Homeowners and small builders lose mains power in storms, or work where there is none. They need a portable generator that one adult can roll out of a garage over gravel and start by battery or by cord. It runs on petrol or on bottled LPG, because one of the two is often sold out after a storm. Changing fuel must not need tools, and it must not be possible to feed both fuels at once.

The set feeds a house inlet or single tools. It works outdoors in the rain and is stored for months between uses. It must shut itself down when carbon monoxide builds up, hold back tank vapour and exhaust sparks, and keep hands and fuel away from hot exhaust parts. Two people also lift it, with a full tank, into a pickup by its frame.

It is a middle-priced product: cost counts, but not ahead of a long life. We expect to sell 40,000 a year.

| Need | Target or limit |
|---|---|
| Continuous output, petrol / LPG | at least 7,200 / 6,500 W |
| Supply | 120/240 V, 60 Hz |
| Outlets | NEMA 14-50R, L14-30R, L5-30R and duplex 5-20R, each with a cover |
| LPG hose connection | 3/8 in male flare, 5/8-18 UNF |
| Usable petrol | at least 27 L |
| Size, ready for storage | 850 long, 810 wide (a doorway), 740 mm high |
| Dry mass | at most 105 kg |
| Force to tip it for rolling, full tank | at most 330 N |
| Two-person lift | 600 N at each end |
| Push of a plug on the largest outlet | 150 N |
| Weather | IP24 with outlet covers shut; -15 to 40 °C |

**Design reasoning**

**What the brief loads**

Full, the set weighs about 1,100 N: 90 kg dry and some 215 N of petrol. That gives four load cases: 330 N at a handle, 600 N at each end of the frame, 550 N on each wheel when it is tipped far back, and 150 N on the panel. The doorway and the tipping force settle the layout.

**Getting 8 kW through a doorway**

1. *Direct drive.* Two poles at 3,600 rpm give 60 Hz, so the alternator sits on the crankshaft. Four poles would need 1,800 rpm, where a small engine gives far less power, or a belt. I buy a 439 cc engine of 11 kW; at an alternator efficiency of 80 % that leaves 8.8 kW.

2. *Crankshaft lengthwise.* Engine and alternator are 642 mm long. Set crosswise, with 60 mm of frame tubes and 90 mm of wheel on each side, they make 882 mm and miss the 810 mm doorway. Lengthwise the set is 730 mm wide.

3. *Wheels at the engine end, handle at the alternator end.* By estimate the dry centre of mass lies 276 mm from the axles, and the raised grip 995 mm. The lift is 883 × 276 / 995 = 245 N dry; petrol adds 215 × 228 / 995 = 49 N. Wheels at the other end would bring the dry lift down to about 160 N, but the handle would then hang at the feet of whoever pulls the cord. I keep the cord's end free and accept 294 N.

**A frame to lift by**

4. *Two bent halves of 30 × 1.5 mm S235 tube*, butt welded on the centre line, with bends of 80 mm radius. The top rails end in a lifting bar at the nose. Without support there, 300 N on each 587 mm rail would bend it 7 mm at 193 MPa. Two flat struts tie the bar to the hoop below. At the other end people lift by a tube across the top rails. It is bowed up by 20 mm and leaves their fingers about 54 mm over the tank, where a straight one would leave 34 mm. It lies nearer the centre of mass, so with a full tank it takes about 650 N: 650 × 490 / 4 / 912 mm³ = 87 MPa.

5. *Handle.* A U of 30 × 2 mm S355 tube hangs by its weight and swings 103 degrees up to two pins. At 330 N each pin takes 165 × 0.974 × 409 / 36 = 1.8 kN, and each arm sees 52 MPa at the pin.

6. *Wheels and leg.* Foam tyres on PP hubs cannot go flat in storage. The 12 mm axles are hardened: 550 N × 48.6 mm / 170 mm³ = 158 MPa. A folded leg with two rubber feet carries the other end.

**Shake and heat**

7. *Rubber mounts.* Engine and alternator stand as one unit on four, on two hat-section rails. The muffler is fixed to this unit, not to the frame, so no exhaust joint has to flex.

8. *Holding the muffler.* The header pipe runs right through the first chamber and is welded in both walls, so the 1.21 mm shell is loaded in its plane. A thin stay holds the far end and bends as the muffler grows with heat. With the tail guard's 0.09 kg on about 4.3 kg, I estimate a first mode of 101 to 109 Hz, between the engine's orders at 90 and 120 Hz. The margin is narrow, so the mode has to be measured on a running set before release.

9. *Guards.* Two drawn guards stand 11 to 14 mm off the shell, which I expect at about 400 °C. The tank's floor is about 120 mm above them. The spark arrester stands 28 mm out of the outer one, so a tail guard 42 mm high surrounds it, 12 mm clear; two bolts free it for cleaning. A folded flange guard, on two standoffs welded to the exhaust flange, closes round that flange and shields the tank's floor 46 mm above it.

**Two fuels, one at a time**

10. *One selector.* Separate taps would allow both fuels at once. One knob turns a valve through petrol, off and LPG over 120 degrees. Its cam works two switches: LPG powers the solenoid that shuts the carburettor's petrol jet, and off earths the ignition.

11. *Tank on top.* Petrol falls to the carburettor, so no pump is needed. Two drawn halves of 0.91 mm steel, 540 × 406 mm inside and 85 and 55 mm deep, are seam welded. The volume is 30.7 L, plus 1.8 L in the crown, less 1.4 L for draft, corners and a step in the floor: 31.1 L. The strainer's fill mark leaves 1 L as air. A carbon canister takes the vapour.

**Keeping 240 V dry**

12. *Control box.* A 1.9 mm S355 panel and a flame-retardant box close on both sides of a sill in the front cover. A 3 mm foam seal on each side is squeezed to 2 mm. A partition keeps the selector's vented bay apart from the 240 V bay.

13. *Alternator inlet.* A splash guard sits 5 mm behind the end cap's vents, and water drains at the rim. I estimate that it costs 12 % of the cooling air.

14. *Plugs.* No two leads on the control board share a connector series and pin count, so none fits another's place.

**Making 40,000 a year**

- Frame tubes, handle and header: CNC mandrel bending, one radius in each part.
- Brackets, rails, leg, struts, flange guard and panel: press tools; one thickness in each part, and round bends.
- Tank, muffler shells, muffler guards and tail guard: deep drawing, with large corner radii and holes pierced afterwards; the tail guard takes two draws.
- Covers, box, hubs, fan and end cap: injection moulding, with even walls and draft.
- End housing: die cast A380; spigot and bearing seat bored in one set-up, so that they run true.
- Rotor shaft: turned from C45, ground at the bearing seat. Axles: cold headed.
- Bought: engine, windings, brushes, regulators, battery, valve, outlets, breakers, meter, CO module, canister, mounts and fasteners.

**Order of assembly**

1. Weld the frame with rails, struts, brackets and tabs; powder coat it. A pin in the jig enters each base rail's mount hole 155 mm from the centre line, so that no rail goes in the wrong way round.
2. Build rotor, stator and end housing onto the engine, then brushes, splash guard and end cap.
3. Slide the unit in from the alternator end, held 28 mm high so that the 23 mm mount studs clear the rails, and lower it.
4. Fit the air cleaner, then muffler and guards.
5. Slide the tank in from the side. The neck passes about 3 mm under the top rail, so cap and gauge go on afterwards.
6. Join panel, seals, front cover and control box; bolt on the front cover, then the end cover, which overlaps it.
7. Fit tray, battery, handle, leg and wheels. Test for leaks, insulation and output.

**Check against the brief**

- Petrol output: to be tested for heat in the windings; the main breaker passes 33 A × 240 V = 7.9 kW. LPG output: estimated at 7,250 W, to be tested.
- 120/240 V, 60 Hz, four covered outlets, LPG thread: met, but protection is missed at the L14-30R, which has only the 33 A main breaker before it. It needs its own two-pole 30 A breaker; where on the panel that can stand, clear of the 12 V bay behind, has to be worked out.
- One fuel at a time: met at the valve; missed with a flat battery, and in the first turns of a cord start before the control board wakes, when the solenoid cannot keep back the petrol left in the carburettor. A cable from the selector must shut the jet instead, which takes another carburettor.
- Usable petrol: met, about 29 L; some 0.6 L of the 30 L filled in lies below the slots of the outlet's standpipe.
- Size: met, 765 × 730 × 687 mm with the handle down.
- Dry mass: met, about 90 kg.
- Tipping force: estimated at 294 N, to be tested.
- Two-person lift: met for strength, 87 MPa in the lifting tube at 650 N, 54 MPa in the nose bar (600 × 330 / 4 / 912) and, with all of that load on the struts, 146 MPa in each lower tube at the base rail ((300 × 155 + 196 × 443) / 912), against a yield of 235. The grip is to be tested: about 54 mm lie between lifting tube and tank over the middle 260 mm. The tank's vent hose keeps out of them and passes under the tube's front end, beside the rail.
- Plug push: to be tested on panel and cover together.
- IP24: missed at standstill, otherwise to be tested. The fan's outlet slots have no guard and rely on the air leaving them. At standstill there is none, so they need a splash hood. Its shape has to be worked out, as only 14 mm lie between the engine and the muffler guard, and its cost in cooling has to be tested.
- -15 to 40 °C: to be tested; I estimate 160 °C at the windings' hot spot, 5 °C too much for class F, so they have class H insulation, good for 180 °C.
- CO shut-off, spark arrest and vapour: provided for, to be tested.
- Hands off hot parts: missed at the muffler's stay, which is welded to the hot shell and at its outer edge rises bare 385 - 333 = 52 mm out of the guards. It needs a guard that leaves it free to bend, whose shape has to be worked out. Elsewhere met for a hand that leans on them or brushes past. The tail guard ends 42 - 28 = 14 mm beyond the spark arrester, and the flange guard covers the exhaust flange from outside, above, below and the muffler's side. A finger put into the tail guard's 48 mm mouth can still touch the arrester. How hot the guards and the header's wrap grow is to be tested.
- Fuel off hot parts: missed for spilled petrol. From the neck it can run to the tank's rear edge and drip onto the tail guard, which reaches 258 - 239 = 19 mm past that edge. A lip there must lead it clear; its shape has to be worked out.
- Fuel change without tools: met at the knob; whether the LPG hose's flare nut seals when tightened by hand is to be tested.
- Battery and cord start, rolling over gravel, months of storage: provided for, to be tested.
- Long life: not shown; an endurance run has to cover wear in the bearing's bore and the cover bolts' hold on plastic.
- Cost: not costed.

Trade-offs I accept: the selector is the only fuel tap. Left at LPG after a stop, the board would drain the 15 Ah battery in about 33 hours (0.46 A), so it switches itself off 10 minutes after the engine stops, which costs 0.08 Ah. Until then it feeds the CO lamp, which has to show why the set shut down. At every start, by cord too, the charger's voltage has to wake it, as the CO module and the jet's solenoid are fed through it. The bearing runs in bare aluminium, and the cover bolts bear on plastic. The fuse holder hangs in its lead.

The model that follows lacks five things that must be in before release: the L14-30R's own breaker, the carburettor whose jet a cable shuts, the splash hood over the fan's outlet slots, the guard over the muffler's stay, and the lip at the tank's rear edge.

design.py (build123d, millimetres) builds the pieces and their assembly, and ends with product, the parts list, where each made piece names the folder of its shop programs. Its other words: bodies: what moves as one, the first standing still; joins: how the copies of a body hold; joints: a tree, each at 0 in the pose drawn; stops: copies that meet at the end of a range; followers: pushed along until they touch; cables: drawn only; order: each copy with the way it comes from, and how far; show: about six seconds of the product at work; carries: the load of its use; yearly: how many are made in a year; spec: the ratings, loads, sizes and flows of such a product. Part 1 of 4:

FILE: design.py
"""Dual fuel portable generator, 8 kW, 120/240 V: tube frame on two wheels, tank on top, controls on the long side."""
from functools import cache
from math import asin, cos, degrees, hypot, radians, sin, tan

from build123d import *


# Frame
TUBE_D, TUBE_WALL, BEND_R = 30, 1.5, 80
TUBE_R = TUBE_D / 2
POST_X, SIDE_Y, LOW_Z, TOP_Z, HOOP_Z, NOSE_X = 330, 260, 97, 652, 540, -257
CROSS_X, CROSS_L, COPE_D = 244, 506, 30.2
LIFT_BOW = (130, 20)  # the lifting tube's knees, so far from the centre line and so far up: room for hands over the tank
STRUT_T, STRUT_W, STRUT_Y = 3.04, 16, 165  # the struts tie the lifting bar to the hoop, under the end cover
RAIL_T, RAIL_R, RAIL_W, RAIL_H, RAIL_BRIM, TONGUE_W = 2.28, 3, 62, 23, 15, 34
RAIL_X = (-175, 233)  # under the engine, under the alternator
RAIL_Z = LOW_Z + TUBE_R
RAIL_TOP = RAIL_Z + RAIL_T
TAB_T, TAB_W, TAB_REACH = 3.04, 20, 19
WING_TAB_REACH, WING_TAB_H, WING_TAB_R = 22, 24, 3
WELD_NUTS = {6: (11, 5, 8), 8: (14, 6.5, 10.5)}  # DIN 929: across flats, height, pilot
NUT_HOLE = {d: pilot + 0.2 for d, (_, _, pilot) in WELD_NUTS.items()}
RAIL_EARTH_Y, SLEEVE_D = -90, 12  # the frame's earth stud, and the sleeves round the tray's bolts
BRACKET_T, BRACKET_R = 3.42, 3.5

# Wheels, leg and handle
WHEEL_X, WHEEL_Y, WHEEL_R, WHEEL_HALF, RIM_R, TREAD_EDGE, TREAD_KNOBS = -228, 327, 127, 37, 98, 121, 48
HUB_OUT, HUB_IN = 15, -46
AXLE_D, AXLE_L, AXLE_HEAD_D, AXLE_HEAD_H, AXLE_CLIP, CLIP_HOLE = 12, 110, 25, 4.5, 103, 3
SADDLE_W, SADDLE_H, SADDLE_HOLE = 38, 50, 16  # the axle bracket; its hole lies so far from its back
LEG_T, LEG_R, LEG_W, LEG_Y, LEG_LIP, LEG_BOLT_Y = 3.42, 3.5, 50, 107, 138, 123
LEG_RIB, LEG_RIB_Z = (6, 48, 3), 41  # width, length, height
FOOT_D, FOOT_H, FOOT_WEB, FOOT_SPACER, FOOT_Y = 62, 28, 6, 5, 68
LEG_H = RAIL_Z - FOOT_H
CLEVIS_Z, CLEVIS_W, CLEVIS_L = 525, 50, 65  # the handle bracket
PIVOT, STOP, STOP_D = (-13, 24), (15, 54.5), 10  # on its cheeks: up, and out from the post
SLEEVE_BORE, PIVOT_L, PIVOT_NUT, PIVOT_HOLE = 8.5, 31, (14, 6.5), SLEEVE_D + 0.3  # the handle turns on a sleeve, which the bolt clamps against a DIN 928 nut
CLEVIS_GAP = PIVOT_L + PIVOT_NUT[1]
HANDLE_Y, HANDLE_L, HANDLE_STUB, HANDLE_WALL, HANDLE_SWING = 248, 409, 13, 2, 103
GRIP_D, GRIP_BORE, GRIP_L = 40, 29.2, 330
PIVOT_X, PIVOT_Z = POST_X + TUBE_R + PIVOT[1], CLEVIS_Z + PIVOT[0]

# Battery
BATTERY, BATTERY_AT = (180, 75, 165), (162, -232.5)
TRAY_T, TRAY_R, TRAY_HALF, TRAY_SIDE, TRAY_TAB = 1.9, 2, 92, 59, (-79, 1, 33)  # tab: from, to, depth
TRAY_BACK = (105, 174, 12)  # width, height, lip
TRAY_BOLT_X = (96.5, 141)
STRAP_T, STRAP_R, STRAP_W, STRAP_Z, STRAP_BOLT, STRAP_END, EAR_Y = 1.52, 1.5, 20, 73, 105.5, 115.5, -8.5
STRAP_RIB = (4, 160, 2.5)
PAD_T, PAD_SQUEEZED = 5, 3.5  # foam under the strap

# Tank
TANK_T, TANK_PLAN, TANK_NOSE, TANK_UP, TANK_DOWN = 0.91, (540, 406, 40), 18, 55, 85
TANK_FLANGE, TANK_Y, TANK_Z = (620, 448, 35), 15, 547  # the seam has 13 mm of flat flange inside the holes
CROWN, CROWN_X, CROWN_H = (400, 320, 70), 35, 17
LEDGE_Y, LEDGE_H, LEDGE_SLOPE, LEDGE_R = -38, 7, 20, 25  # the floor steps up over the cylinder head and the muffler, and drains to the front
DIE_R, DRAW_DRAFT = 5, 3
TANK_TOP = TANK_UP + CROWN_H + TANK_T
TANK_BOLTS = [(s * (POST_X - TUBE_R - TAB_REACH), y) for s in (-1, 1) for y in (-120, 120)]
TANK_EARTH = (-298, 0)  # the tank stands on rubber, and has an earth lead of its own
GROMMET_HOLE, GROMMET_H, BUSH_H = 14, 6, 6.8  # a bush is squeezed from its free height to half the spacer
TANK_WASHER = (25, 6.4, 1.5)
NECK_D, NECK_BORE, NECK_THREAD, NECK_PITCH, NECK_H = 52, 47, 56, 2, 12
NECK_SEAT, NECK_SEAT_H = 50, 3  # for the strainer
GAUGE_AT, GAUGE_HOLE = (140, 95), 30
SPIGOT_AT, SPIGOT_D, SPIGOT_H, SPIGOT_THREAD, SPIGOT_PITCH = (60, 165), 14, 8, 10, 1.25  # takes the outlet elbow

# Engine and alternator, about the crankshaft: x to the rear, y up, z along the product
MOUNT_H, MOUNT_Y, SHAFT_H = 30, 95, 126
AXIS_Y, AXIS_Z = -60, RAIL_TOP + MOUNT_H + SHAFT_H
CYLINDER_LEAN, INTAKE, EXHAUST, EXHAUST_Z, EXHAUST_STUD = 25, (210, 85), (229, 108), -56, 29
TAPER_Z, TAPER_D, TAPER_L, TAPER = 8, 24, 35, 1 / 5  # the rotor bolt draws the shaft onto this taper, which carries the torque
SHAFT_BORE, SHAFT_END, SEAT_OVER = 11, 300, 0.01  # the bearing seat is k6
LEAD_SLOT, LEAD_SLOT_Z, LEAD_SLOT_FLOOR = (27, 5), 257.5, 7.5  # takes the field leads under the bearing
STATOR_R, ROTOR_R, AIR_GAP, STATOR_Z, SPIGOT = 95, 52, 0.6, (83, 213), 5
RING_R, RING_Z, RING_L = 19, 272, 26  # slip rings
SHAFT_STEPS = [(33, STATOR_Z[0]), (30, 240), (25, 251.5), (20, RING_Z), (18, SHAFT_END)]  # diameter, up to z: rotor pack, bearing and slip rings each stop on a shoulder
BEARING_D, BEARING_W, BEARING_Z = 47, 14, SHAFT_STEPS[2][1]  # 6204-2RS
FAN_Z, FAN_R, FAN_H, FAN_HUB, FAN_BLADES, BLADE_ROOT = 12, 88, 26, 7, 12, 54
FAN_LEGS = [(x, y) for x in (-43, 43) for y in (-11.5, 11.5)]  # screwed to the rotor's poles
PACK_R = STATOR_R - 0.03  # the stator pack slips into its spigots
BAND_T, BAND_W = 0.61, STATOR_Z[1] - STATOR_Z[0] - 2  # the stator cover
BAND_GAP, BAND_LIP, BAND_BEND, BAND_TURN = 2, 22, 1, 120  # two bolts draw its lips together, at the rear
BAND_BOLTS = [(-PACK_R - 13, z) for z in (30, BAND_W - 30)]
HOUSING_R, HOUSING_H, HOUSING_WEB, LUG_H, TIE_R, TIE_ANGLE, TIE_L = 99, 57, 4, 32, 107, 73, 200
HOUSING_FOOT, HOUSING_BOSS, HOUSING_EAR_T, LEAD_IN, EAR_HOLES = 6, 36, 6, 0.5, [(64, 101), (64, 136)]
EAR = [(22, 88), (53, 147, 6), (90, 147, 6), (115, 60, 10), (95, 0)]  # carries the muffler's stay; its broad root keeps the muffler's first mode between the engine's orders
CAP_R, CAP_H, CAP_FLAT, CAP_GLAND_ANGLE, CAP_GLAND_Z = 98, 50, 93, 120, 19
SPLASH_R, SPLASH_T, SPLASH_GAP, CAP_DRAIN = 81, 2, 5, (8, 3)  # water that comes through the vents hits the splash guard and drains; the air goes round its rim
CAP_SCREWS, BRUSH_SCREWS = [(0, -76), (0, 76)], [(-16, 42), (16, 42)]
AVR_SCREWS, BLOCK_SCREWS = [(70, -38), (70, 38)], [(-74, -30), (-74, 30)]

# Muffler
MUFFLER_T, MUFFLER_PLAN, MUFFLER_NOSE, MUFFLER_DEEP, MUFFLER_FLANGE = 1.21, (270, 150, 30), 12, 59, (300, 180, 45)
MUFFLER_AT, PIPE_D, PIPE_WALL, PIPE_L, TAIL_AT = (136, 140, 247), 32, 1.5, 100, (70, 0)
MUFFLER_HALF = MUFFLER_DEEP + 1.5 * MUFFLER_T
PORT_T, PORT_SIZE, GASKET_T = 6.35, (88, 54), 1.5
HEADER_X, HEADER_R, HEADER_REACH, HEADER_DROP = EXHAUST_Z + GASKET_T + 1, 55, 105, 210  # the header runs through the first chamber and is welded in both its walls
HEADER_PATH = [(0, 0, 0), (0, 0, HEADER_REACH), (0, -HEADER_DROP, HEADER_REACH)]
HEADER_HOLE, HEADER_HOLES = 14, range(30, 106, 25)  # the gas leaves by these cross holes, so far from the capped end
HEADER_CAP_D, HEADER_CAP_T = 31, 1.52
INLET_AT = (HEADER_X + HEADER_REACH - MUFFLER_AT[0], AXIS_Y + EXHAUST[0] - MUFFLER_AT[1] - MUFFLER_T / 2)  # in the top and bottom walls: along, and from the flange
BAFFLE_HOLES = [(x, y) for x in range(-60, 21, 20) for y in range(-20, 61, 20)]
STAY_T, STAY_LOW, STAY_TOP, STAY_JAW = 1.9, 87, 150, 8  # a leaf: stiff across the muffler, it gives as that grows in length
GUARD_T, GUARD_PLAN, GUARD_NOSE, GUARD_FLANGE, GUARD_RIM, STANDOFF_H = 0.91, (294, 174, 41), 20, (314, 194, 51), 5.5, 14
GUARD_DEEP = MUFFLER_HALF + STANDOFF_H - GUARD_RIM
GUARD_BOLTS = [(x, y) for x in (-108, 108) for y in (-48, 48)]
GUARD_SLOT, GUARD_SLOTS, GUARD_NOTCH = (70, 6), [(-40, y) for y in range(-45, 46, 15)], (44, 47)
GUARD_SEAT, GUARD_BEND = MUFFLER_HALF + STANDOFF_H + GUARD_T, 2
TAIL_GUARD_R, TAIL_GUARD_H = 30, 42  # it ends past the spark arrester
TAIL_GUARD_FOOT = [(47, -57, 8), (47, 57, 8), (28, 57, 8), (-38, 24, 20), (-38, -24, 20), (28, -57, 8)]
FLANGE_GUARD, FLANGE_GUARD_BOLTS, FLANGE_NOTCH = (-9, 32, 55, 58), [(0, -14), (0, 14)], 46  # guard: from, to, half its height, depth

# Air cleaner, seen from the engine's end
CLEANER_AT, CLEANER_PLAN, CLEANER_DEEP, CLEANER_RIM = (-292, 125, 276), (146, 244, 12), 30, (154, 252, 16)
LID_PLAN, LID_H, ELEMENT, ELEMENT_T = (140, 236, 9), 33, (145, 243, 10), 10  # the foam is cut oversize, and seals on the wall
CLEANER_PORT = (CLEANER_AT[1] - AXIS_Y - INTAKE[0], AXIS_Z + INTAKE[1] - CLEANER_AT[2])
CLEANER_STUDS = [(CLEANER_PORT[0] - 22, CLEANER_PORT[1]), (CLEANER_PORT[0] + 22, CLEANER_PORT[1]), (50, -76)]
INTAKE_GASKET_T, INTAKE_GAP, PORT_D = 1.25, 1, 28  # the spacers set the gasket's squeeze
CLEANER_NIPPLES, NIPPLE_L = [(35, 110), (-52, 110)], 12  # for the purge and breather hoses

# Covers, seen from the front: x along the product, y up
WALL, THIN_WALL, DRAFT, COVER_HOLE, PILOT = 3, 2.5, 1, 8.5, 2.8  # PILOT takes a 3.5 mm tapping screw
FACE_Y, COVER_X, COVER_TOP, COVER_DEEP = SIDE_Y + TUBE_R, 312.5, 634.5, 12
COVER_BOLT_X = POST_X - TUBE_R - TAB_REACH
COVER_TABS = [(242, TOP_Z - TUBE_R - TAB_REACH, -90), (COVER_BOLT_X, 516, 180), (COVER_BOLT_X, 372.5, 180), (-COVER_BOLT_X, 339, 0)]
PANEL_T, PANEL_SUNK = 1.9, 8
SILL_W, SEAL_W, SEAL_T, SEAL_GAP, SEAL_LIP = 5.5, 3.5, 3, 2, 1.5  # closed-cell NBR foam on both sides of the cover's sill keeps rain and splashes out of the control box
BOX_RIM = PANEL_T + WALL + 2 * SEAL_GAP  # behind the panel's face
RECESS = [(-151.5, 452, 10), (-105.5, 519.5, 10), (255.5, 519.5, 10), (255.5, 382, 10), (-151.5, 344, 10)]
PANEL_SCREWS = [(-100, 509), (77, 510), (245.5, 510), (245.5, 391), (19, 369.5), (-142, 354.5)]
BOX_DEEP, BOX_SCREWS = 60, [(-70, 534), (200, 534), (200, 362), (-100, 334)]
LPG_X, LPG_Y, LPG_SUNK, LPG_PEG = -230, 398.5, 4, (-251.5, 414)
LPG_SCREWS = [(LPG_X, 463), (LPG_X - 21.5, 426), (LPG_X + 21.5, 426)]
SLOPE, SLOPE_AT, WING_Y, WING_DEEP, CORNER = 34, (-271, 0, 653), 279, 102, (118, 68)
WING_TABS = [(-188, 615.15, -90), (-293.2, 458, 0)]
LAP, LAP_PAD_D, LAP_T = [(-13, -13, 10), (15, -22), (15, 22), (-13, 13, 10)], 20, 4.5  # the front cover's upper corner laps under the end cover, whose bolt clamps both
LAP_AT, LAP_ROOT = Pos(WING_TABS[0][:2]) * Rot(0, 0, -SLOPE), (2.5, 42, 0, (13.7, 0))  # the root turns the rim's draft toward the core
COVER_BOLT_L = 16

# Control panel
SELECTOR_AT, SELECTOR_TURN, KNOB_R, KNOB_CUP, KNOB_GAP, KNOB_BOSS, STEM_D, STEM_FLAT, STEM_TOP = (-97, 437), 60, 45, 37.5, 1, 26, 8, 2.5, -8
LAMP_AT, SWITCH_AT, METER_AT, ALARM_AT, MAIN_AT, EARTH_AT = (-51, 503), (-17, 497.5), (35, 497.5), (177, 497.5), (-13, 454), (90, 381)
LAMP_HOLE, SWITCH_HOLE, METER_HOLE, ALARM_HOLE, MAIN_HOLE, RESET_HOLE = 12, (22.2, 30.2), (50, 28), (35, 30), (35, 42), 11.2
METER_SCREWS = [(METER_AT[0] + s * 30, METER_AT[1]) for s in (-1, 1)]
MAIN_SCREWS = [(MAIN_AT[0] + s * 9.5, 427.5) for s in (-1, 1)]
RESETS_AT = [(-1, 408.5), (218, 501)]
OUTLETS_AT = [(45, 430), (109, 430), (168, 430), (223, 440)]
OUTLET_FACES = [(54, 54, 27), (40, 40, 20), (40, 40, 20), (33, 67, 3)]  # NEMA 14-50R, L14-30R, L5-30R, duplex 5-20R
OUTLET_SPAN, OUTLET_THREAD, OUTLET_PITCH = 83.3, 3.5, 25.4 / 32  # NEMA WD 6 yoke, with #6-32 screws
FLAPS = [(65, 65, 32.5), (56, 56, 28), (56, 56, 28), (50, 90, 7)]
FLAP_H, FLAP_BASE, FLAP_HINGE, FLAP_PEG, PEG_D = 12, 2.5, 3.8, 4, 3.4
OUTLET_SCREWS = [(x, y + s * OUTLET_SPAN / 2) for x, y in OUTLETS_AT for s in (-1, 1)]
FLAP_PEGS = [(x, y + flap[1] / 2 + FLAP_PEG) for (x, y), flap in zip(OUTLETS_AT, FLAPS)]

# In and on the control box
BOX_FLOOR, BOSS_H, VALVE_POST = THIN_WALL - BOX_DEEP, 9, 10  # the valve stands off the box, so that a weep from its stem drips outside
PARTITION_X, PARTITION_T, PARTITION_SEAT = -39, 2.8, 8  # walls the selector's vented bay off from the 240 V bay
RIB_Y, RIB_END, RIB_T, RIB_H = 480, 200, 2.2, 34  # the 12 V bay lies above this rib
BOX_VENTS = [(26, 10, (-127, 347)), (38, 10, (-67, 353)), (8, 3.5, (-30, 356))]  # in the lower rim: width, depth, place; the last drains the 240 V bay
GROMMET_ON, GROMMET_EYE = Plane((PARTITION_X, 498, 0), x_dir=(0, 1, 0), z_dir=(1, 0, 0)), (0, -24)
GROMMET_NOTCH = [(-8.5, 0), (-7.5, -32, 5), (7.5, -32, 5), (8.5, 0)]
CAM_R, CAM_LIFT, CAM_HUB, CAM_Z = 15.5, 2.8, 12.4, BOX_FLOOR + BOSS_H + 3  # its hub runs in the moulding that carries the switches
CAM_L = BOX_RIM - KNOB_BOSS - CAM_Z - 0.5
MICRO_HOLES, MICRO_PLUNGER = [(-11.1, 5.15), (11.1, -5.15)], (6.3, 10.75)  # V3 microswitch
MICROS = [Pos(SELECTOR_AT) * Rot(0, 0, s * SELECTOR_TURN) * Pos(MICRO_PLUNGER[0], CAM_R + 0.8 + MICRO_PLUNGER[1]) * Rot(0, 0, 180) for s in (1, -1)]
MICRO_SCREWS = [tuple((m * Pos(h)).position)[:2] for m in MICROS for h in MICRO_HOLES]
VALVE_SCREWS = [(SELECTOR_AT[0], SELECTOR_AT[1] + s * 20) for s in (-1, 1)]
BOARD_AT, BOARD, BOARD_T = (130, 498.3), (130, 30), 1.6
BOARD_HOLES = [(sx * 60, sy * 10) for sx in (-1, 1) for sy in (-1, 1)]
PLUG_Y = 8
BOARD_PLUGS = {  # x of pin 1, and from wire to wire; no two are of one series and pin count, so that no lead fits another's place
    "charger": (-52, 7.92), "battery": (-37, 3.96), "starter": (-25, 5), "start": (-10, 2.5),
    "selector": (3, 2.5), "solenoid": (18, 2.5), "lamp": (31, 2), "alarm": (43, 2.5)}
BOARD_SCREWS = [(BOARD_AT[0] + x, BOARD_AT[1] + y) for x, y in BOARD_HOLES]
CANISTER_AT, SENSOR_AT, CHARGER_AT = (70, 400), (190, 438), (110, 444)
BACK_SCREWS = [(x + s * lug, y) for (x, y), lug in ((CANISTER_AT, 82), (SENSOR_AT, 30), (CHARGER_AT, 28)) for s in (-1, 1)]
GLANDS_AT, GLAND_HOLE, GLAND_H = [(215, 402), (-62, 380)], 25.4, 30  # for 240 V, for 12 V
GLAND_WAYS = [(-3, 3), (3, 3), (3, -3), (-3, -3)]
PETROL_PORTS, LPG_PORTS = [(30, 0, 32), (-30, 0, 32)], [(-30, 8.5, 13), (-30, -8.5, 13)]  # on the valve: in, out

UP = (Align.CENTER, Align.CENTER, Align.MIN)
CUT, KEEP = Mode.SUBTRACT, Mode.INTERSECT


def outline(points):
    """A polygon of (x, y) or (x, y, corner radius)."""
    clockwise = sum(a[0] * b[1] - a[1] * b[0] for a, b in zip(points, [*points[1:], points[0]])) < 0
    with BuildSketch() as shape:
        Polygon(*[tuple(p[:2]) for p in points[:: -1 if clockwise else 1]], align=None)
        for p in points:
            if len(p) > 2:
                fillet(shape.vertices().sort_by_distance(tuple(p[:2]))[0], p[2])
    return shape.sketch


def oblong(w, h, r=0, at=(0, 0)):
    """A rectangle with round corners; a slot or a circle if they meet."""
    with BuildSketch() as shape, Locations(at):
        if w == h == 2 * r:
            Circle(r)
        elif min(w, h) == 2 * r:
            SlotOverall(max(w, h), 2 * r, rotation=90 * (h > w))
        elif r:
            RectangleRounded(w, h, r)
        else:
            Rectangle(w, h)
    return shape.sketch


def disc(d, at=(0, 0)):
    return oblong(d, d, d / 2, at)


def grown(sketch, by):
    with BuildSketch() as shape:
        add(sketch)
        offset(amount=by, kind=Kind.INTERSECTION)
    return shape.sketch


def folded(points, t, r):
    """The section of sheet of thickness t along a middle line, with inside radius r."""
    with BuildSketch() as shape:
        with BuildLine():
            FilletPolyline(*points, radius=r + t / 2)
        trace(line_width=t)
    return shape.sketch


def rise(sketch, start, end, draft=0, mode=Mode.ADD, on=Plane.XY):
    """Extrudes a sketch from one height to another, narrowing by the draft."""
    prism = extrude(sketch, abs(end - start), dir=(0, 0, 1), taper=draft, mode=Mode.PRIVATE)
    add(on.offset(start) * (prism if end > start else prism.mirror(Plane.XY)), mode=mode)


def turned(profile, mode=Mode.ADD):
    return revolve(Plane.XZ * outline(profile), Axis.Z, mode=mode)


def rod(d, start, end, mode=Mode.ADD):
    way = Vector(end) - Vector(start)
    rise(disc(d), 0, way.length, mode=mode, on=Plane(start, z_dir=way))


def hose_elbow(d, foot, knee, tip):
    """A stem and, square to it, the barb for a hose."""
    rod(d + 3, foot, Vector(knee) + (Vector(knee) - Vector(foot)).normalized() * (d / 2 + 1))
    rod(d, knee, tip)


def pierce(d, points, start, end, on=Plane.XY):
    for at in points:
        rise(disc(d, at), start, end, mode=CUT, on=on)


def emboss(w, length, h, t, on=Plane.XY):
    """A pressed rib with walls at 45 degrees, in sheet whose underside lies on the plane."""
    root = oblong(w + 2 * h, length + 2 * h, w / 2 + h)
    rise(root, t, t + h, 45, on=on)
    rise(root, 0, h, 45, CUT, on)

def hexagon(flats):
    with BuildSketch() as shape:
        RegularPolygon(flats / 2, 6, major_radius=False)
    return shape.sketch


def tub(rim, floor, draft, edge):
    """A moulded shell, open at z = 0."""
    forms = []
    for inset in (0, THIN_WALL):
        with BuildPart() as form:
            rise(grown(rim, -inset) if inset else rim, 0, floor - inset * floor / abs(floor), draft)
            fillet(form.faces().sort_by(Axis.Z, reverse=floor > 0)[0].edges(), edge - inset)
        forms.append(form.part)
    return forms[0] - forms[1]


def bent_tube(points, wall=TUBE_WALL, d=TUBE_D, radius=BEND_R):
    with BuildPart() as tube:
        with BuildLine() as path:
            FilletPolyline(*points, radius=radius)
        with BuildSketch(Plane(points[0], z_dir=Vector(points[1]) - Vector(points[0]))):
            Circle(d / 2)
            Circle(d / 2 - wall, mode=CUT)
        sweep(path=path.wire())
    return tube.part


def sawn_tube(d, bore, length):
    with BuildPart() as tube:
        Cylinder(d / 2, length, align=UP)
        Hole(bore / 2)
    return tube.part


def polar(r, angle):
    return r * cos(radians(angle)), r * sin(radians(angle))


def sector(r0, r1, angle, corner):
    """A window between two radii, about the x axis."""
    with BuildSketch() as shape:
        Circle(r1)
        Circle(r0, mode=CUT)
        Polygon((0, 0), polar(2 * r1, -angle / 2), polar(2 * r1, angle / 2), align=None, mode=KEEP)
        fillet(shape.vertices(), corner)
    return shape.sketch


# ---------------------------------------------------------------- frame
def frame_path(side):  # two halves, butt welded on the centre line
    y = side * SIDE_Y
    return [(NOSE_X, 0, TOP_Z), (NOSE_X, y, TOP_Z), (POST_X, y, TOP_Z), (POST_X, y, LOW_Z), (-POST_X, y, LOW_Z), (-POST_X, y, HOOP_Z), (-POST_X, 0, HOOP_Z)]


def make_front_frame_tube():
    with BuildPart() as tube:
        add(bent_tube(frame_path(-1)))
        pierce(SLEEVE_D + 0.1, [(x, LOW_Z) for x in TRAY_BOLT_X], SIDE_Y - TUBE_D, SIDE_Y + TUBE_D, Plane.XZ)
    return tube.part


def make_rear_frame_tube():
    return bent_tube(frame_path(1))

def make_cross_tube():
    with BuildPart() as tube:
        with Locations(Plane.YZ.offset(-CROSS_L / 2)):
            add(sawn_tube(TUBE_D, TUBE_D - 2 * TUBE_WALL, CROSS_L))
        pierce(COPE_D, [(-SIDE_Y, 0), (SIDE_Y, 0)], -TUBE_D, TUBE_D)
    return tube.part


def make_lifting_tube():
    knee, up = LIFT_BOW
    with BuildPart() as tube:
        add(bent_tube([(-CROSS_L / 2, 0, 0), (-knee, up, 0), (knee, up, 0), (CROSS_L / 2, 0, 0)]))
        pierce(COPE_D, [(-SIDE_Y, 0), (SIDE_Y, 0)], -TUBE_D, TUBE_D)
    return tube.part


def strut_outline():
    """Coped to the tube at each end."""
    half, w = hypot(POST_X + NOSE_X, TOP_Z - HOOP_Z) / 2, STRUT_W / 2
    end = [(half - 12.8, -w), (half - 17.5, 0, COPE_D / 2), (half - 12.8, w)]
    return end + [(-x, -y, *r) for x, y, *r in end]


def make_nose_strut():
    with BuildPart() as strut:
        rise(outline(strut_outline()), 0, STRUT_T)
    return strut.part


COPE_Z = 1 - TUBE_R  # the walls follow the frame tube, with room for the start of its bend
RAIL_END = SIDE_Y - (TUBE_R**2 - (COPE_Z + RAIL_R) ** 2) ** 0.5


def make_base_rail():
    wall, top, brim = (RAIL_W - RAIL_T) / 2, RAIL_T / 2, RAIL_T / 2 - RAIL_H
    with BuildPart() as rail:
        section = folded([(-RAIL_W / 2 - RAIL_BRIM, brim), (-wall, brim), (-wall, top), (wall, top), (wall, brim), (RAIL_W / 2 + RAIL_BRIM, brim)], RAIL_T, RAIL_R)
        rise(section, -RAIL_END, RAIL_END, on=Plane.YZ)
        with BuildSketch(Plane.XZ), Locations((-SIDE_Y, COPE_Z), (SIDE_Y, COPE_Z)):
            Circle(TUBE_R)
            Rectangle(TUBE_D, TUBE_R, align=(Align.CENTER, Align.MAX))
        extrude(amount=RAIL_W, both=True, mode=CUT)
        rise(oblong(2 * SIDE_Y + 4, TONGUE_W, 2), 0, RAIL_T)
        pierce(9, [(AXIS_Y + s * MOUNT_Y, 0) for s in (-1, 1)], 0, RAIL_T)
        pierce(NUT_HOLE[8], [(s * LEG_BOLT_Y, 0) for s in (-1, 1)], 0, RAIL_T)
        pierce(6.6, [(RAIL_EARTH_Y, 0)], 0, RAIL_T)
    return rail.part


def channel(gap, height, width):
    side, back = (gap + BRACKET_T) / 2, BRACKET_T / 2
    rise(folded([(-side, height), (-side, back), (side, back), (side, height)], BRACKET_T, BRACKET_R), -width / 2, width / 2, on=Plane.YZ)


def make_axle_bracket():
    with BuildPart() as bracket:
        channel(TUBE_D, SADDLE_H, SADDLE_W)
        fillet(bracket.edges().filter_by(Axis.Y).group_by(Axis.Z)[-1], 2)
        pierce(AXLE_D + 0.4, [(0, SADDLE_HOLE + BRACKET_T)], -TUBE_D, TUBE_D, Plane.XZ)
    return bracket.part


def make_handle_bracket():
    with BuildPart() as bracket:
        channel(CLEVIS_GAP, CLEVIS_L, CLEVIS_W)
        fillet(bracket.edges().filter_by(Axis.Y).group_by(Axis.Z)[-1], 8)
        pierce(STOP_D + 0.2, [STOP], -TUBE_D, TUBE_D, Plane.XZ)
        pierce(SLEEVE_BORE, [PIVOT], -TUBE_D, TUBE_D, Plane.XZ)
    return bracket.part


def tab_outline(reach):
    return [(-reach, -TAB_W / 2), (TAB_W / 2, -TAB_W / 2, 8), (TAB_W / 2, TAB_W / 2, 8), (-reach, TAB_W / 2)]


def make_tab():
    with BuildPart() as tab:
        rise(outline(tab_outline(TAB_REACH)), 0, TAB_T)
        Hole(NUT_HOLE[6] / 2)
    return tab.part


def make_wing_tab():
    back = TAB_T / 2 - WING_TAB_REACH
    with BuildPart() as tab:
        rise(outline(tab_outline(TAB_W / 2)), 0, TAB_T)
        rise(folded([(0, TAB_T / 2), (back, TAB_T / 2), (back, WING_TAB_H)], TAB_T, WING_TAB_R), -TAB_W / 2, TAB_W / 2, on=Plane.XZ)
        Hole(NUT_HOLE[6] / 2)
    return tab.part


def make_stop_pin():  # welded flush in both cheeks
    with BuildPart() as pin:
        Cylinder(STOP_D / 2, CLEVIS_GAP + 2 * BRACKET_T)
    return pin.part


# ---------------------------------------------------------------- wheels, leg, handle
RIM = [(RIM_R, WHEEL_HALF), (RIM_R + 0.4, 1.5), (RIM_R + 4, 1.2), (RIM_R + 4, -1.2), (RIM_R + 0.4, -1.5), (RIM_R, -WHEEL_HALF)]  # its ridge keys the tyre


HUB_BORE = AXLE_D + 0.4


def make_wheel_hub(drilled=True):
    pocket = sector(28, 63, 45, 1.5)
    with BuildPart() as hub:
        turned([(0, WHEEL_HALF), *RIM, (95.3, -WHEEL_HALF), (94.5, 33), (76, 23.6), (72, 23.6), (71.4, -25), (69.2, -25), (68.6, 20.8), (45.7, 9.8), (10, 9.8), (9.4, HUB_IN), (0, HUB_IN)])
        for k in range(4):
            rise(Rot(0, 0, 67.5 + 90 * k) * grown(pocket, 3.6), 30, -5, DRAFT)
            rise(Rot(0, 0, 22.5 + 90 * k) * oblong(90, 3, at=(51.5, 0)), 35, -20, 0.5)  # ribs at the back
        turned([(0, HUB_OUT), (19.5, HUB_OUT), (20, 13), (45, 13), (70, 25), (71, 27), (75, 27), (95, WHEEL_HALF), (0, WHEEL_HALF)], CUT)
        for k in range(4):
            rise(Rot(0, 0, 67.5 + 90 * k) * grown(pocket, 0.6), 30, -2, DRAFT, CUT)
        turned([(0, HUB_OUT), (5.8, HUB_OUT), (5.5, 0), (6, HUB_IN), (0, HUB_IN)], CUT)  # as cored
        if drilled:
            Hole(HUB_BORE / 2)
    return hub.part


def make_tyre():  # the knobs slope more, so that they leave the mould
    rows = [(0, 0, 0, 0), (14, 0.4, 3, 0.5), (-14, 0.4, -3, 0.5), (29, 1.7, 7, 0), (-29, 1.7, -7, 0)]  # across, drop, lean, stagger
    with BuildPart() as knob:
        rise(outline([(-8.5, -4.5), (0, -7), (8.5, -4.5), (8.5, 4.5), (0, 7), (-8.5, 4.5)]), -4, 0, 33)
    with BuildPart() as tyre:
        with BuildSketch(Plane.XZ) as section:
            with BuildLine():
                Polyline((TREAD_EDGE, WHEEL_HALF + 1), *RIM, (TREAD_EDGE, -WHEEL_HALF - 1))
                ThreePointArc((TREAD_EDGE, WHEEL_HALF + 1), (WHEEL_R - 3, 0), (TREAD_EDGE, -WHEEL_HALF - 1))
            make_face()
        revolve(axis=Axis.Z)
        with PolarLocations(0, TREAD_KNOBS):
            with Locations(*[Rot(0, 0, step * 360 / TREAD_KNOBS) * Pos(WHEEL_R - drop, 0, z) * Rot(0, 90 - lean, 0) for z, drop, lean, step in rows]):
                add(knob.part)
    return tyre.part


AXLE_PROFILE = [(0, -AXLE_L), (AXLE_D / 2 - 1, -AXLE_L), (AXLE_D / 2, 1.7 - AXLE_L), (AXLE_D / 2, 0), (AXLE_HEAD_D / 2, 0), (AXLE_HEAD_D / 2, AXLE_HEAD_H - 1), (AXLE_HEAD_D / 2 - 1, AXLE_HEAD_H), (0, AXLE_HEAD_H)]


def make_axle():
    with BuildPart() as axle:
        turned(AXLE_PROFILE)
        pierce(CLIP_HOLE, [(0, -AXLE_CLIP)], -AXLE_D, AXLE_D, Plane.YZ)
    return axle.part


def make_leg():
    wall, low, high = LEG_Y - LEG_T / 2, LEG_T / 2, LEG_H - LEG_T / 2
    with BuildPart() as leg:
        rise(folded([(-LEG_LIP, high), (-wall, high), (-wall, low), (wall, low), (wall, high), (LEG_LIP, high)], LEG_T, LEG_R), -LEG_W / 2, LEG_W / 2, on=Plane.YZ)
        for s in (-1, 1):
            emboss(*LEG_RIB, LEG_T, Plane((0, s * LEG_Y, LEG_RIB_Z), x_dir=(1, 0, 0), z_dir=(0, -s, 0)))
            pierce(9, [(0, s * LEG_BOLT_Y)], 0, LEG_H)
            pierce(6.6, [(0, s * FOOT_Y)], 0, LEG_T)
    return leg.part


def make_foot():
    r, web = FOOT_D / 2, FOOT_H - FOOT_WEB
    with BuildPart() as foot:
        turned([(4.5, FOOT_H), (r, FOOT_H), (r - 0.4, 0, 4), (r - 6.5, 0), (r - 7, web, 2), (14.5, web, 2), (14, 0), (9.5, 0), (9, web), (4.5, web)])
    return foot.part


HANDLE_PATH = [(0, -HANDLE_Y, HANDLE_STUB), (0, -HANDLE_Y, -HANDLE_L), (0, HANDLE_Y, -HANDLE_L), (0, HANDLE_Y, HANDLE_STUB)]


def make_handle():
    with BuildPart() as handle:
        add(bent_tube(HANDLE_PATH, HANDLE_WALL))
        pierce(PIVOT_HOLE, [(0, 0)], -2 * HANDLE_Y, 2 * HANDLE_Y, Plane.XZ)
    return handle.part


def make_tube_plug():
    grip = TUBE_R - HANDLE_WALL + 0.04  # its ribs
    with BuildPart() as plug:
        turned([(0, 1), (TUBE_R - 1, 1), (TUBE_R - 0.2, 0), (grip, 0), (grip, -6.5), (grip - 1.5, -6.5), (grip - 1.5, -1), (0, -1)])
    return plug.part


def make_handle_grip():
    return sawn_tube(GRIP_D, GRIP_BORE, GRIP_L)


# ---------------------------------------------------------------- battery tray
TRAY_FRONT = -SIDE_Y - TUBE_R - BATTERY_AT[1]  # where the tab lies on the frame tube
TRAY_HOLES = [(x - BATTERY_AT[0], LOW_Z - RAIL_TOP) for x in TRAY_BOLT_X]
TRAY_TOP, EAR_LOW = STRAP_Z + 11, STRAP_Z - 11


def make_battery_tray():
    t, half, deep, (tab0, tab1, tab_h) = TRAY_T, TRAY_HALF + TRAY_T / 2, BATTERY[1] / 2, TRAY_TAB
    wide, high, lip = TRAY_BACK
    with BuildPart() as tray:
        rise(folded([(-half, TRAY_TOP), (-half, t / 2), (half, t / 2), (half, TRAY_TOP)], t, TRAY_R), 5 - deep, deep, on=Plane.XZ)
        rise(outline([(-deep, TRAY_SIDE), (EAR_Y + 7, TRAY_SIDE), (EAR_Y + 7, TRAY_TOP), (-deep, TRAY_TOP)]), -STRAP_END, STRAP_END, mode=CUT, on=Plane.YZ)
        rise(folded([(0, t / 2), (deep + t / 2, t / 2), (deep + t / 2, TRAY_TOP)], t, TRAY_R), 6 - TRAY_HALF, TRAY_HALF - 6, on=Plane.YZ)
        rise(folded([(deep + t / 2, STRAP_Z), (deep + t / 2, high - t / 2), (deep + t + lip, high - t / 2)], t, TRAY_R), -wide / 2, wide / 2, on=Plane.YZ)
        rise(folded([(0, t / 2), (TRAY_FRONT - t / 2, t / 2), (TRAY_FRONT - t / 2, -tab_h)], t, TRAY_R), tab0, tab1, on=Plane.YZ)
        rise(outline([(tab1, -14), (tab1, -tab_h), (tab1 - 15, -tab_h)]), 0, BATTERY[1], mode=CUT, on=Plane.XZ)
        fillet(tray.edges().filter_by(Axis.Y).group_by(Axis.Z)[0], 7)
        pierce(9, TRAY_HOLES, 0, BATTERY[1], Plane.XZ)
        for s in (-1, 1):
            rise(folded([(s * half, EAR_Y + 8), (s * half, EAR_Y + t / 2), (s * (STRAP_END + 1), EAR_Y + t / 2)], t, TRAY_R), EAR_LOW, TRAY_TOP)
            rod(NUT_HOLE[6], (s * STRAP_BOLT, EAR_Y, STRAP_Z), (s * STRAP_BOLT, EAR_Y + t, STRAP_Z), CUT)
    return tray.part


STRAP_DEEP = BATTERY[1] / 2 + PAD_SQUEEZED + EAR_Y


def make_battery_strap():
    side, face, foot = TRAY_HALF + STRAP_T / 2, STRAP_T / 2, STRAP_T / 2 - STRAP_DEEP
    with BuildPart() as strap:
        rise(folded([(-STRAP_END, foot), (-side, foot), (-side, face), (side, face), (side, foot), (STRAP_END, foot)], STRAP_T, STRAP_R), -STRAP_W / 2, STRAP_W / 2, on=Plane.YZ)
        fillet([e for e in strap.edges().filter_by(Axis.Z) if abs(e.center().Y) > STRAP_END - 1], 5)
        emboss(*STRAP_RIB, STRAP_T)
        pierce(6.6, [(0, -STRAP_BOLT), (0, STRAP_BOLT)], -STRAP_DEEP, 0)
    return strap.part


# ---------------------------------------------------------------- tank and muffler
def pan_form(plan, depth, nose, t, skin, crown=False, ledge=False):
    """The solid that a drawn pan encloses, on a plate: its inside for skin 0, its outside for skin t."""
    def step(shape, start, height, draft, top_r, root_r):
        out, top = skin / cos(radians(draft)) - skin * tan(radians(draft)), start + height + skin
        rise(grown(shape, out) if skin else shape, start + skin, top, draft)
        rim = form.faces().sort_by(Axis.Z)[-1].edges()
        if ledge:
            high = LEDGE_Y - skin * tan(radians(LEDGE_SLOPE / 2))
            low = high - LEDGE_H / tan(radians(LEDGE_SLOPE))
            section = [(high + 20, top), (high, top, LEDGE_R + skin), (low, top - LEDGE_H, LEDGE_R - skin), (-plan[1], top - LEDGE_H), (-plan[1], top + 5), (high + 20, top + 5)]
            rise(outline(section), -plan[0], plan[0], mode=CUT, on=Plane.YZ)
            rim = [e for e in form.edges() if e.center().Z > top - LEDGE_H - 1 and e.center().sub((0, LEDGE_Y, top)).length > 100]
        fillet(rim, top_r + skin)
        level = [f for f in form.faces().filter_by(Plane.XY) if abs(f.center().Z - start - skin) < 0.01][0]
        fillet(level.inner_wires()[0].edges(), root_r + t - skin)

    with BuildPart() as form:
        rise(oblong(plan[0] + 4 * depth, plan[1] + 4 * depth), -20, skin)
        step(oblong(*plan), 0, depth, DRAW_DRAFT, nose, DIE_R)
        if crown:
            step(oblong(*CROWN, at=(CROWN_X, 0)), depth, CROWN_H, 55, 20, 15)
    return form.part


@cache
def pan(plan, depth, nose, t, flange, **floor):
    with BuildPart() as shell:
        add(pan_form(plan, depth, nose, t, t, **floor))
        add(pan_form(plan, depth, nose, t, 0, **floor), mode=CUT)
        rise(oblong(*flange), -1, 2 * depth, mode=KEEP)
    return shell.part


def make_tank_top():
    with BuildPart() as shell:
        add(pan(TANK_PLAN, TANK_UP, TANK_NOSE, TANK_T, TANK_FLANGE, crown=True))
        pierce(GROMMET_HOLE, TANK_BOLTS, 0, TANK_T)
        pierce(6.6, [TANK_EARTH], 0, TANK_T)
        pierce(NECK_D + 0.2, [(0, 0)], TANK_UP, TANK_TOP)
        pierce(GAUGE_HOLE, [GAUGE_AT], TANK_UP, TANK_TOP)
    return shell.part


def make_tank_bottom():
    with BuildPart() as shell:
        add(pan(TANK_PLAN, TANK_DOWN, TANK_NOSE, TANK_T, TANK_FLANGE, ledge=True))
        pierce(GROMMET_HOLE, TANK_BOLTS, 0, TANK_T)
        pierce(6.6, [TANK_EARTH], 0, TANK_T)
        pierce(SPIGOT_D + 0.2, [SPIGOT_AT], TANK_DOWN, TANK_DOWN + TANK_T)
    return shell.part


NECK_PROFILE = [(NECK_THREAD / 2 - 1.5, NECK_H), (NECK_THREAD / 2, NECK_H - 1.5), (NECK_THREAD / 2, 4), (NECK_D / 2, 4), (NECK_D / 2, -4)]
NECK_INSIDE = [(NECK_SEAT / 2, NECK_H), (NECK_SEAT / 2, NECK_H - NECK_SEAT_H), (NECK_BORE / 2, NECK_H - NECK_SEAT_H), (NECK_BORE / 2, -4)]
SPIGOT_PROFILE = [(9, SPIGOT_H), (9.5, SPIGOT_H - 0.5), (9.5, 0), (SPIGOT_D / 2, 0), (SPIGOT_D / 2, -2)]


def make_filler_neck():
    with BuildPart() as neck:
        turned([*NECK_PROFILE, *NECK_INSIDE[::-1]])
    return neck.part


def make_tank_spigot():
    with BuildPart() as spigot:
        turned([(SPIGOT_THREAD / 2, SPIGOT_H), *SPIGOT_PROFILE, (SPIGOT_THREAD / 2, -2)])
    return spigot.part


def make_inner_muffler_shell():
    return pan(MUFFLER_PLAN, MUFFLER_DEEP, MUFFLER_NOSE, MUFFLER_T, MUFFLER_FLANGE)


def make_outer_muffler_shell():
    with BuildPart() as shell:
        add(make_inner_muffler_shell())
        pierce(PIPE_D + 0.3, [TAIL_AT], MUFFLER_DEEP, MUFFLER_HALF)
        pierce(PIPE_D + 0.3, [INLET_AT], -MUFFLER_PLAN[1], MUFFLER_PLAN[1], Plane.XZ)
    return shell.part


def make_muffler_baffle():
    with BuildPart() as baffle:
        rise(oblong(*MUFFLER_FLANGE), 0, MUFFLER_T)
        pierce(8, BAFFLE_HOLES, 0, MUFFLER_T)
        pierce(PIPE_D + 0.3, [TAIL_AT], 0, MUFFLER_T)
    return baffle.part


def make_muffler_pipe():
    return sawn_tube(PIPE_D, PIPE_D - 2 * PIPE_WALL, PIPE_L)


def make_header_pipe():
    with BuildPart() as pipe:
        add(bent_tube(HEADER_PATH, PIPE_WALL, PIPE_D, HEADER_R))
        pierce(HEADER_HOLE, [(0, at - HEADER_DROP) for at in HEADER_HOLES], HEADER_REACH - PIPE_D, HEADER_REACH + PIPE_D)
    return pipe.part


def make_header_cap():
    with BuildPart() as cap:
        rise(disc(HEADER_CAP_D), 0, HEADER_CAP_T)
    return cap.part


def make_exhaust_flange(t=PORT_T, bore=PIPE_D + 0.3):
    with BuildPart() as flange:
        rise(oblong(PORT_SIZE[1], PORT_SIZE[0], 22), 0, t)
        pierce(bore, [(0, 0)], 0, t)
        pierce(9, [(0, -EXHAUST_STUD), (0, EXHAUST_STUD)], 0, t)
    return flange.part

def stay_outline():
    """About the crankshaft: an arm from the end housing's ear, and a saddle that bridges the muffler's seam and reaches round both shells."""
    x, y, face = MUFFLER_AT[1] - AXIS_Y, MUFFLER_AT[2] - AXIS_Z, MUFFLER_HALF + 0.1
    wall = lambda out: y + MUFFLER_PLAN[1] / 2 + MUFFLER_T + 0.1 - (out - MUFFLER_T / 2) * tan(radians(DRAW_DRAFT))
    toe, tip, end = wall(face) + STAY_JAW, wall(face) - 20, EAR_HOLES[0][0] - 14
    half = [(9, y + MUFFLER_FLANGE[1] / 2 + 8, 4), (9, wall(9)), (face, wall(face), MUFFLER_NOSE + MUFFLER_T + 0.1), (face, tip), (face + STAY_JAW, tip), (face + STAY_JAW, toe, 18), (48, toe, 2)]
    inner, outer = [[(x + s * out, *rest) for out, *rest in half] for s in (-1, 1)]
    return [(end, STAY_LOW, 10), (x - 48, STAY_LOW, 10), *inner[::-1], *outer, (x + 48, STAY_TOP - 35, 10), (x - 20, STAY_TOP, 30), (end, STAY_TOP, 10)]


def make_muffler_stay():
    with BuildPart() as stay:
        rise(outline(stay_outline()), 0, STAY_T)
        pierce(9, EAR_HOLES, 0, STAY_T)
    return stay.part


GUARD_NOTCHES = [(s * INLET_AT[0], GUARD_NOTCH[1] / 2 - 2) for s in (-1, 1)]  # for the header and the stay


def make_muffler_guard():
    with BuildPart() as guard:
        add(pan(GUARD_PLAN, GUARD_DEEP, GUARD_NOSE, GUARD_T, GUARD_FLANGE))
        for at in GUARD_NOTCHES:
            rise(oblong(GUARD_NOTCH[0], GUARD_NOTCH[1] + 4, 3, at), 0, GUARD_FLANGE[1], mode=CUT, on=Plane.XZ)
        for at in GUARD_SLOTS:
            rise(oblong(*GUARD_SLOT, GUARD_SLOT[1] / 2, at), GUARD_DEEP, GUARD_DEEP + GUARD_T, mode=CUT)
        pierce(6.6, GUARD_BOLTS, GUARD_DEEP, GUARD_DEEP + GUARD_T)
        pierce(PIPE_D + 10, [TAIL_AT], GUARD_DEEP, GUARD_DEEP + GUARD_T)
    return guard.part


def make_tail_guard():  # a collar round the spark arrester, on a foot that shares two of the muffler guard's bolts
    r, top, t = TAIL_GUARD_R, TAIL_GUARD_H, GUARD_T
    with BuildPart() as guard:
        rise(outline(TAIL_GUARD_FOOT), 0, t)
        rise(disc(2 * r + 6), 0, t, mode=CUT)
        turned([(r + 4, 0), (r, 0, GUARD_BEND + t), (r, top - t, GUARD_BEND), (r - 6, top - t), (r - 6, top), (r + t, top, GUARD_BEND + t), (r + t, t, GUARD_BEND), (r + 4, t)])
        pierce(6.6, [(x - TAIL_AT[0], y) for x, y in GUARD_BOLTS[2:]], 0, t)
    return guard.part


def make_flange_guard():  # a folded box, open to the engine, with a notch for the wrapped header
    near, far, half, deep = FLANGE_GUARD
    t, header = GUARD_T, -STANDOFF_H - PORT_SIZE[1] / 2
    with BuildPart() as guard:
        rise(folded([(-half, -deep), (-half, t / 2), (half, t / 2), (half, -deep)], t, GUARD_BEND), near, far - 4, on=Plane.YZ)
        rise(folded([(0, t / 2), (far, t / 2), (far, -deep)], t, GUARD_BEND), 5 - half, half - 5, on=Plane.XZ)
        rise(oblong(FLANGE_NOTCH, 80, FLANGE_NOTCH / 2, (0, header - 40 + FLANGE_NOTCH / 2)), far - 3, far + 3, mode=CUT, on=Plane.YZ)
        pierce(6.6, FLANGE_GUARD_BOLTS, 0, t)
    return guard.part

# ---------------------------------------------------------------- alternator
def shaft_profile(stock=0):
    """The outside of the rotor shaft from its small end, with a chamfer on each step and any stock on the bearing seat."""
    points = []
    for (d, end), start in zip(SHAFT_STEPS[::-1], [z for _, z in SHAFT_STEPS[-2::-1]] + [TAPER_Z]):
        more = (SEAT_OVER / 2 + stock) * (start == BEARING_Z)
        points += [(d / 2 - 0.5, end), (d / 2 + more, end - 0.5 - more), (d / 2 + more, start)]
    return points


TAPER_BORE = [(TAPER_D / 2, TAPER_Z), ((TAPER_D - TAPER * (TAPER_L + 3)) / 2, TAPER_Z + TAPER_L + 3), (SHAFT_BORE / 2, TAPER_Z + TAPER_L + 3)]


def make_rotor_shaft():
    with BuildPart() as shaft:
        turned([*shaft_profile(), *TAPER_BORE, (SHAFT_BORE / 2, SHAFT_END - 0.87), (SHAFT_BORE / 2 + 0.5, SHAFT_END)])  # 60 degree centre
        rise(oblong(*LEAD_SLOT[::-1], LEAD_SLOT[1] / 2, (0, LEAD_SLOT_Z)), LEAD_SLOT_FLOOR, SHAFT_STEPS[0][0], mode=CUT, on=Plane.YZ)
    return shaft.part


FAN_REACH = STATOR_Z[0] - FAN_Z


def make_rotor_fan():
    bore = SHAFT_STEPS[0][0] + 0.2
    with BuildPart() as fan:
        rise(disc(2 * FAN_R), 0, THIN_WALL)
        rise(disc(bore + 5), 0, FAN_HUB, DRAFT)
        for k in range(FAN_BLADES):
            rise(Rot(0, 0, k * 360 / FAN_BLADES) * oblong(FAN_R - 1 - BLADE_ROOT, 2.2, 1.1, ((FAN_R - 1 + BLADE_ROOT) / 2, 0)), THIN_WALL, FAN_H, 0.7)
        for at in FAN_LEGS:
            rise(disc(15.7, at), 0, FAN_REACH, 0.5)
            rise(disc(11.4, at), 0, FAN_REACH - WALL, 0.5, CUT)
        pierce(5.3, FAN_LEGS, FAN_REACH - WALL, FAN_REACH)
        Hole(bore / 2)
    return fan.part


BAND_LIP_X, BAND_KNEE = (BAND_GAP + BAND_T) / 2, BAND_BEND + BAND_T / 2
BAND_SEAM = degrees(asin((BAND_LIP_X + BAND_KNEE) / (PACK_R + BAND_T / 2 + BAND_KNEE)))  # half the angle that the wrap leaves open


def make_stator_cover():
    r = PACK_R + BAND_T / 2
    with BuildPart() as band:
        with BuildSketch():
            with BuildLine():
                wrap = CenterArc((0, 0), r, BAND_SEAM - 90, 180 - BAND_SEAM)
                knee = TangentArc(wrap @ 0, (BAND_LIP_X, polar(r + BAND_KNEE, BAND_SEAM - 90)[1]), tangent=-(wrap % 0))
                Line(knee @ 1, (BAND_LIP_X, -PACK_R - BAND_LIP))
                mirror(about=Plane.YZ)
            trace(line_width=BAND_T)
        extrude(amount=BAND_W, dir=(0, 0, 1))
        pierce(6.6, BAND_BOLTS, -BAND_GAP, BAND_GAP, Plane.YZ)
    return band.part


TIES = [polar(TIE_R, TIE_ANGLE + 90 * k) for k in range(4)]
HOUSING_SCREWS = CAP_SCREWS + BRUSH_SCREWS + AVR_SCREWS + BLOCK_SCREWS
HOUSING_SEAT = HOUSING_H - HOUSING_WEB
FOOT_HOLE_Z = RAIL_X[1] - STATOR_Z[1]


def foot_core(side):
    with BuildPart() as core:
        rise(disc(9.4, (side * MOUNT_Y, -FOOT_HOLE_Z)), -SHAFT_H, HOUSING_FOOT + 0.1 - SHAFT_H, 2, on=Plane((0, 0, 0), x_dir=(1, 0, 0), z_dir=(0, 1, 0)))
    return core.part


def make_end_housing(machined=True):
    sole, tread = -SHAFT_H, HOUSING_FOOT - SHAFT_H
    with BuildPart() as housing:
        rise(disc(2 * HOUSING_R), 0, HOUSING_H, DRAFT)
        fillet(housing.edges().sort_by(Axis.Z)[-1], 1.5)
        for k in range(4):
            rise(Rot(0, 0, TIE_ANGLE + 90 * k) * oblong(25, 16, 8, (TIE_R - 4.5, 0)), 0, LUG_H, DRAFT)
        rise(outline(EAR), 0, HOUSING_EAR_T, 2)
        for s in (-1, 1):
            rise(outline([(s * 74, sole - 2), (s * 116, sole - 2), (s * 116, tread + 0.15), (s * 79.5, tread + 0.15, 2), (s * 79.5, -90), (s * 62, -68), (s * 57.7, -71.4), (s * 74, -92)]), 0, 2 * FOOT_HOLE_Z, 0.7)
            rise(outline([(s * 76, sole), (s * 115, sole), (s * 92, -30), (s * 60, -70), (s * 76, -91)]), 0, HOUSING_WEB, 2)
            add(foot_core(s), mode=CUT)
        split(bisect_by=Plane.XZ.offset(-sole), keep=Keep.BOTTOM)
        turned([(0, 0), (93.4, 0), (92.5, HOUSING_SEAT, 2), (28.4, HOUSING_SEAT, 2), (27.6, HOUSING_BOSS), (23.1, HOUSING_BOSS), (22.6, HOUSING_SEAT + 1), (0, HOUSING_SEAT + 1)], CUT)
        for k, at in enumerate(TIES):
            rise(Rot(0, 0, TIE_ANGLE + 90 * k) * oblong(12.6, 9.2, 4.6, (TIE_R - 1.7, 0)), 0, LUG_H - 6, 1.5, CUT)
            rise(disc(7.2, at), LUG_H - 6, LUG_H, 3, CUT)
            rise(disc(20, at), HOUSING_H, LUG_H, DRAFT, CUT)  # a flute for the socket
        for angle in (0, 180, 270):
            rise(Rot(0, 0, angle) * sector(33, 62, 70, 4), HOUSING_SEAT, HOUSING_H, 4, CUT)
        for at in HOUSING_SCREWS:
            rise(disc(9, at), HOUSING_SEAT, HOUSING_SEAT - 7, 3)
            rise(disc(3.2, at), HOUSING_H, HOUSING_SEAT - 7, 0.8, CUT)
        for at in EAR_HOLES:
            rise(disc(9.4, at), HOUSING_EAR_T, 0, 2, CUT)
        if machined:  # the bearing floats in a through bore, and so takes up the length of the stack
            for r, start, end in ((STATOR_R, 0, SPIGOT), (BEARING_D / 2, HOUSING_BOSS, HOUSING_H)):
                turned([(0, start), (r + LEAD_IN, start), (r, start + LEAD_IN), (r, end), (0, end)], CUT)
    return housing.part


CAP_GLAND = Rot(0, 0, CAP_GLAND_ANGLE) * Pos(CAP_FLAT, 0, 0) * Rot(0, -2, 0) * Pos(0, 0, CAP_GLAND_Z) * Rot(0, 90, 0) * Rot(0, 0, 90)  # on the flat's draft


def cap_gland_core():
    with BuildPart() as core:
        rod(GLAND_HOLE, (CAP_FLAT - 5, 0, CAP_GLAND_Z), (2 * CAP_R, 0, CAP_GLAND_Z))
    return Rot(0, 0, CAP_GLAND_ANGLE) * core.part


def cap_drain():
    """A notch in the rim, at its lowest point."""
    with BuildPart() as drain:
        rise(oblong(CAP_DRAIN[0], 10, at=(0, -CAP_R)), 0, CAP_DRAIN[1], 3)
    return drain.part
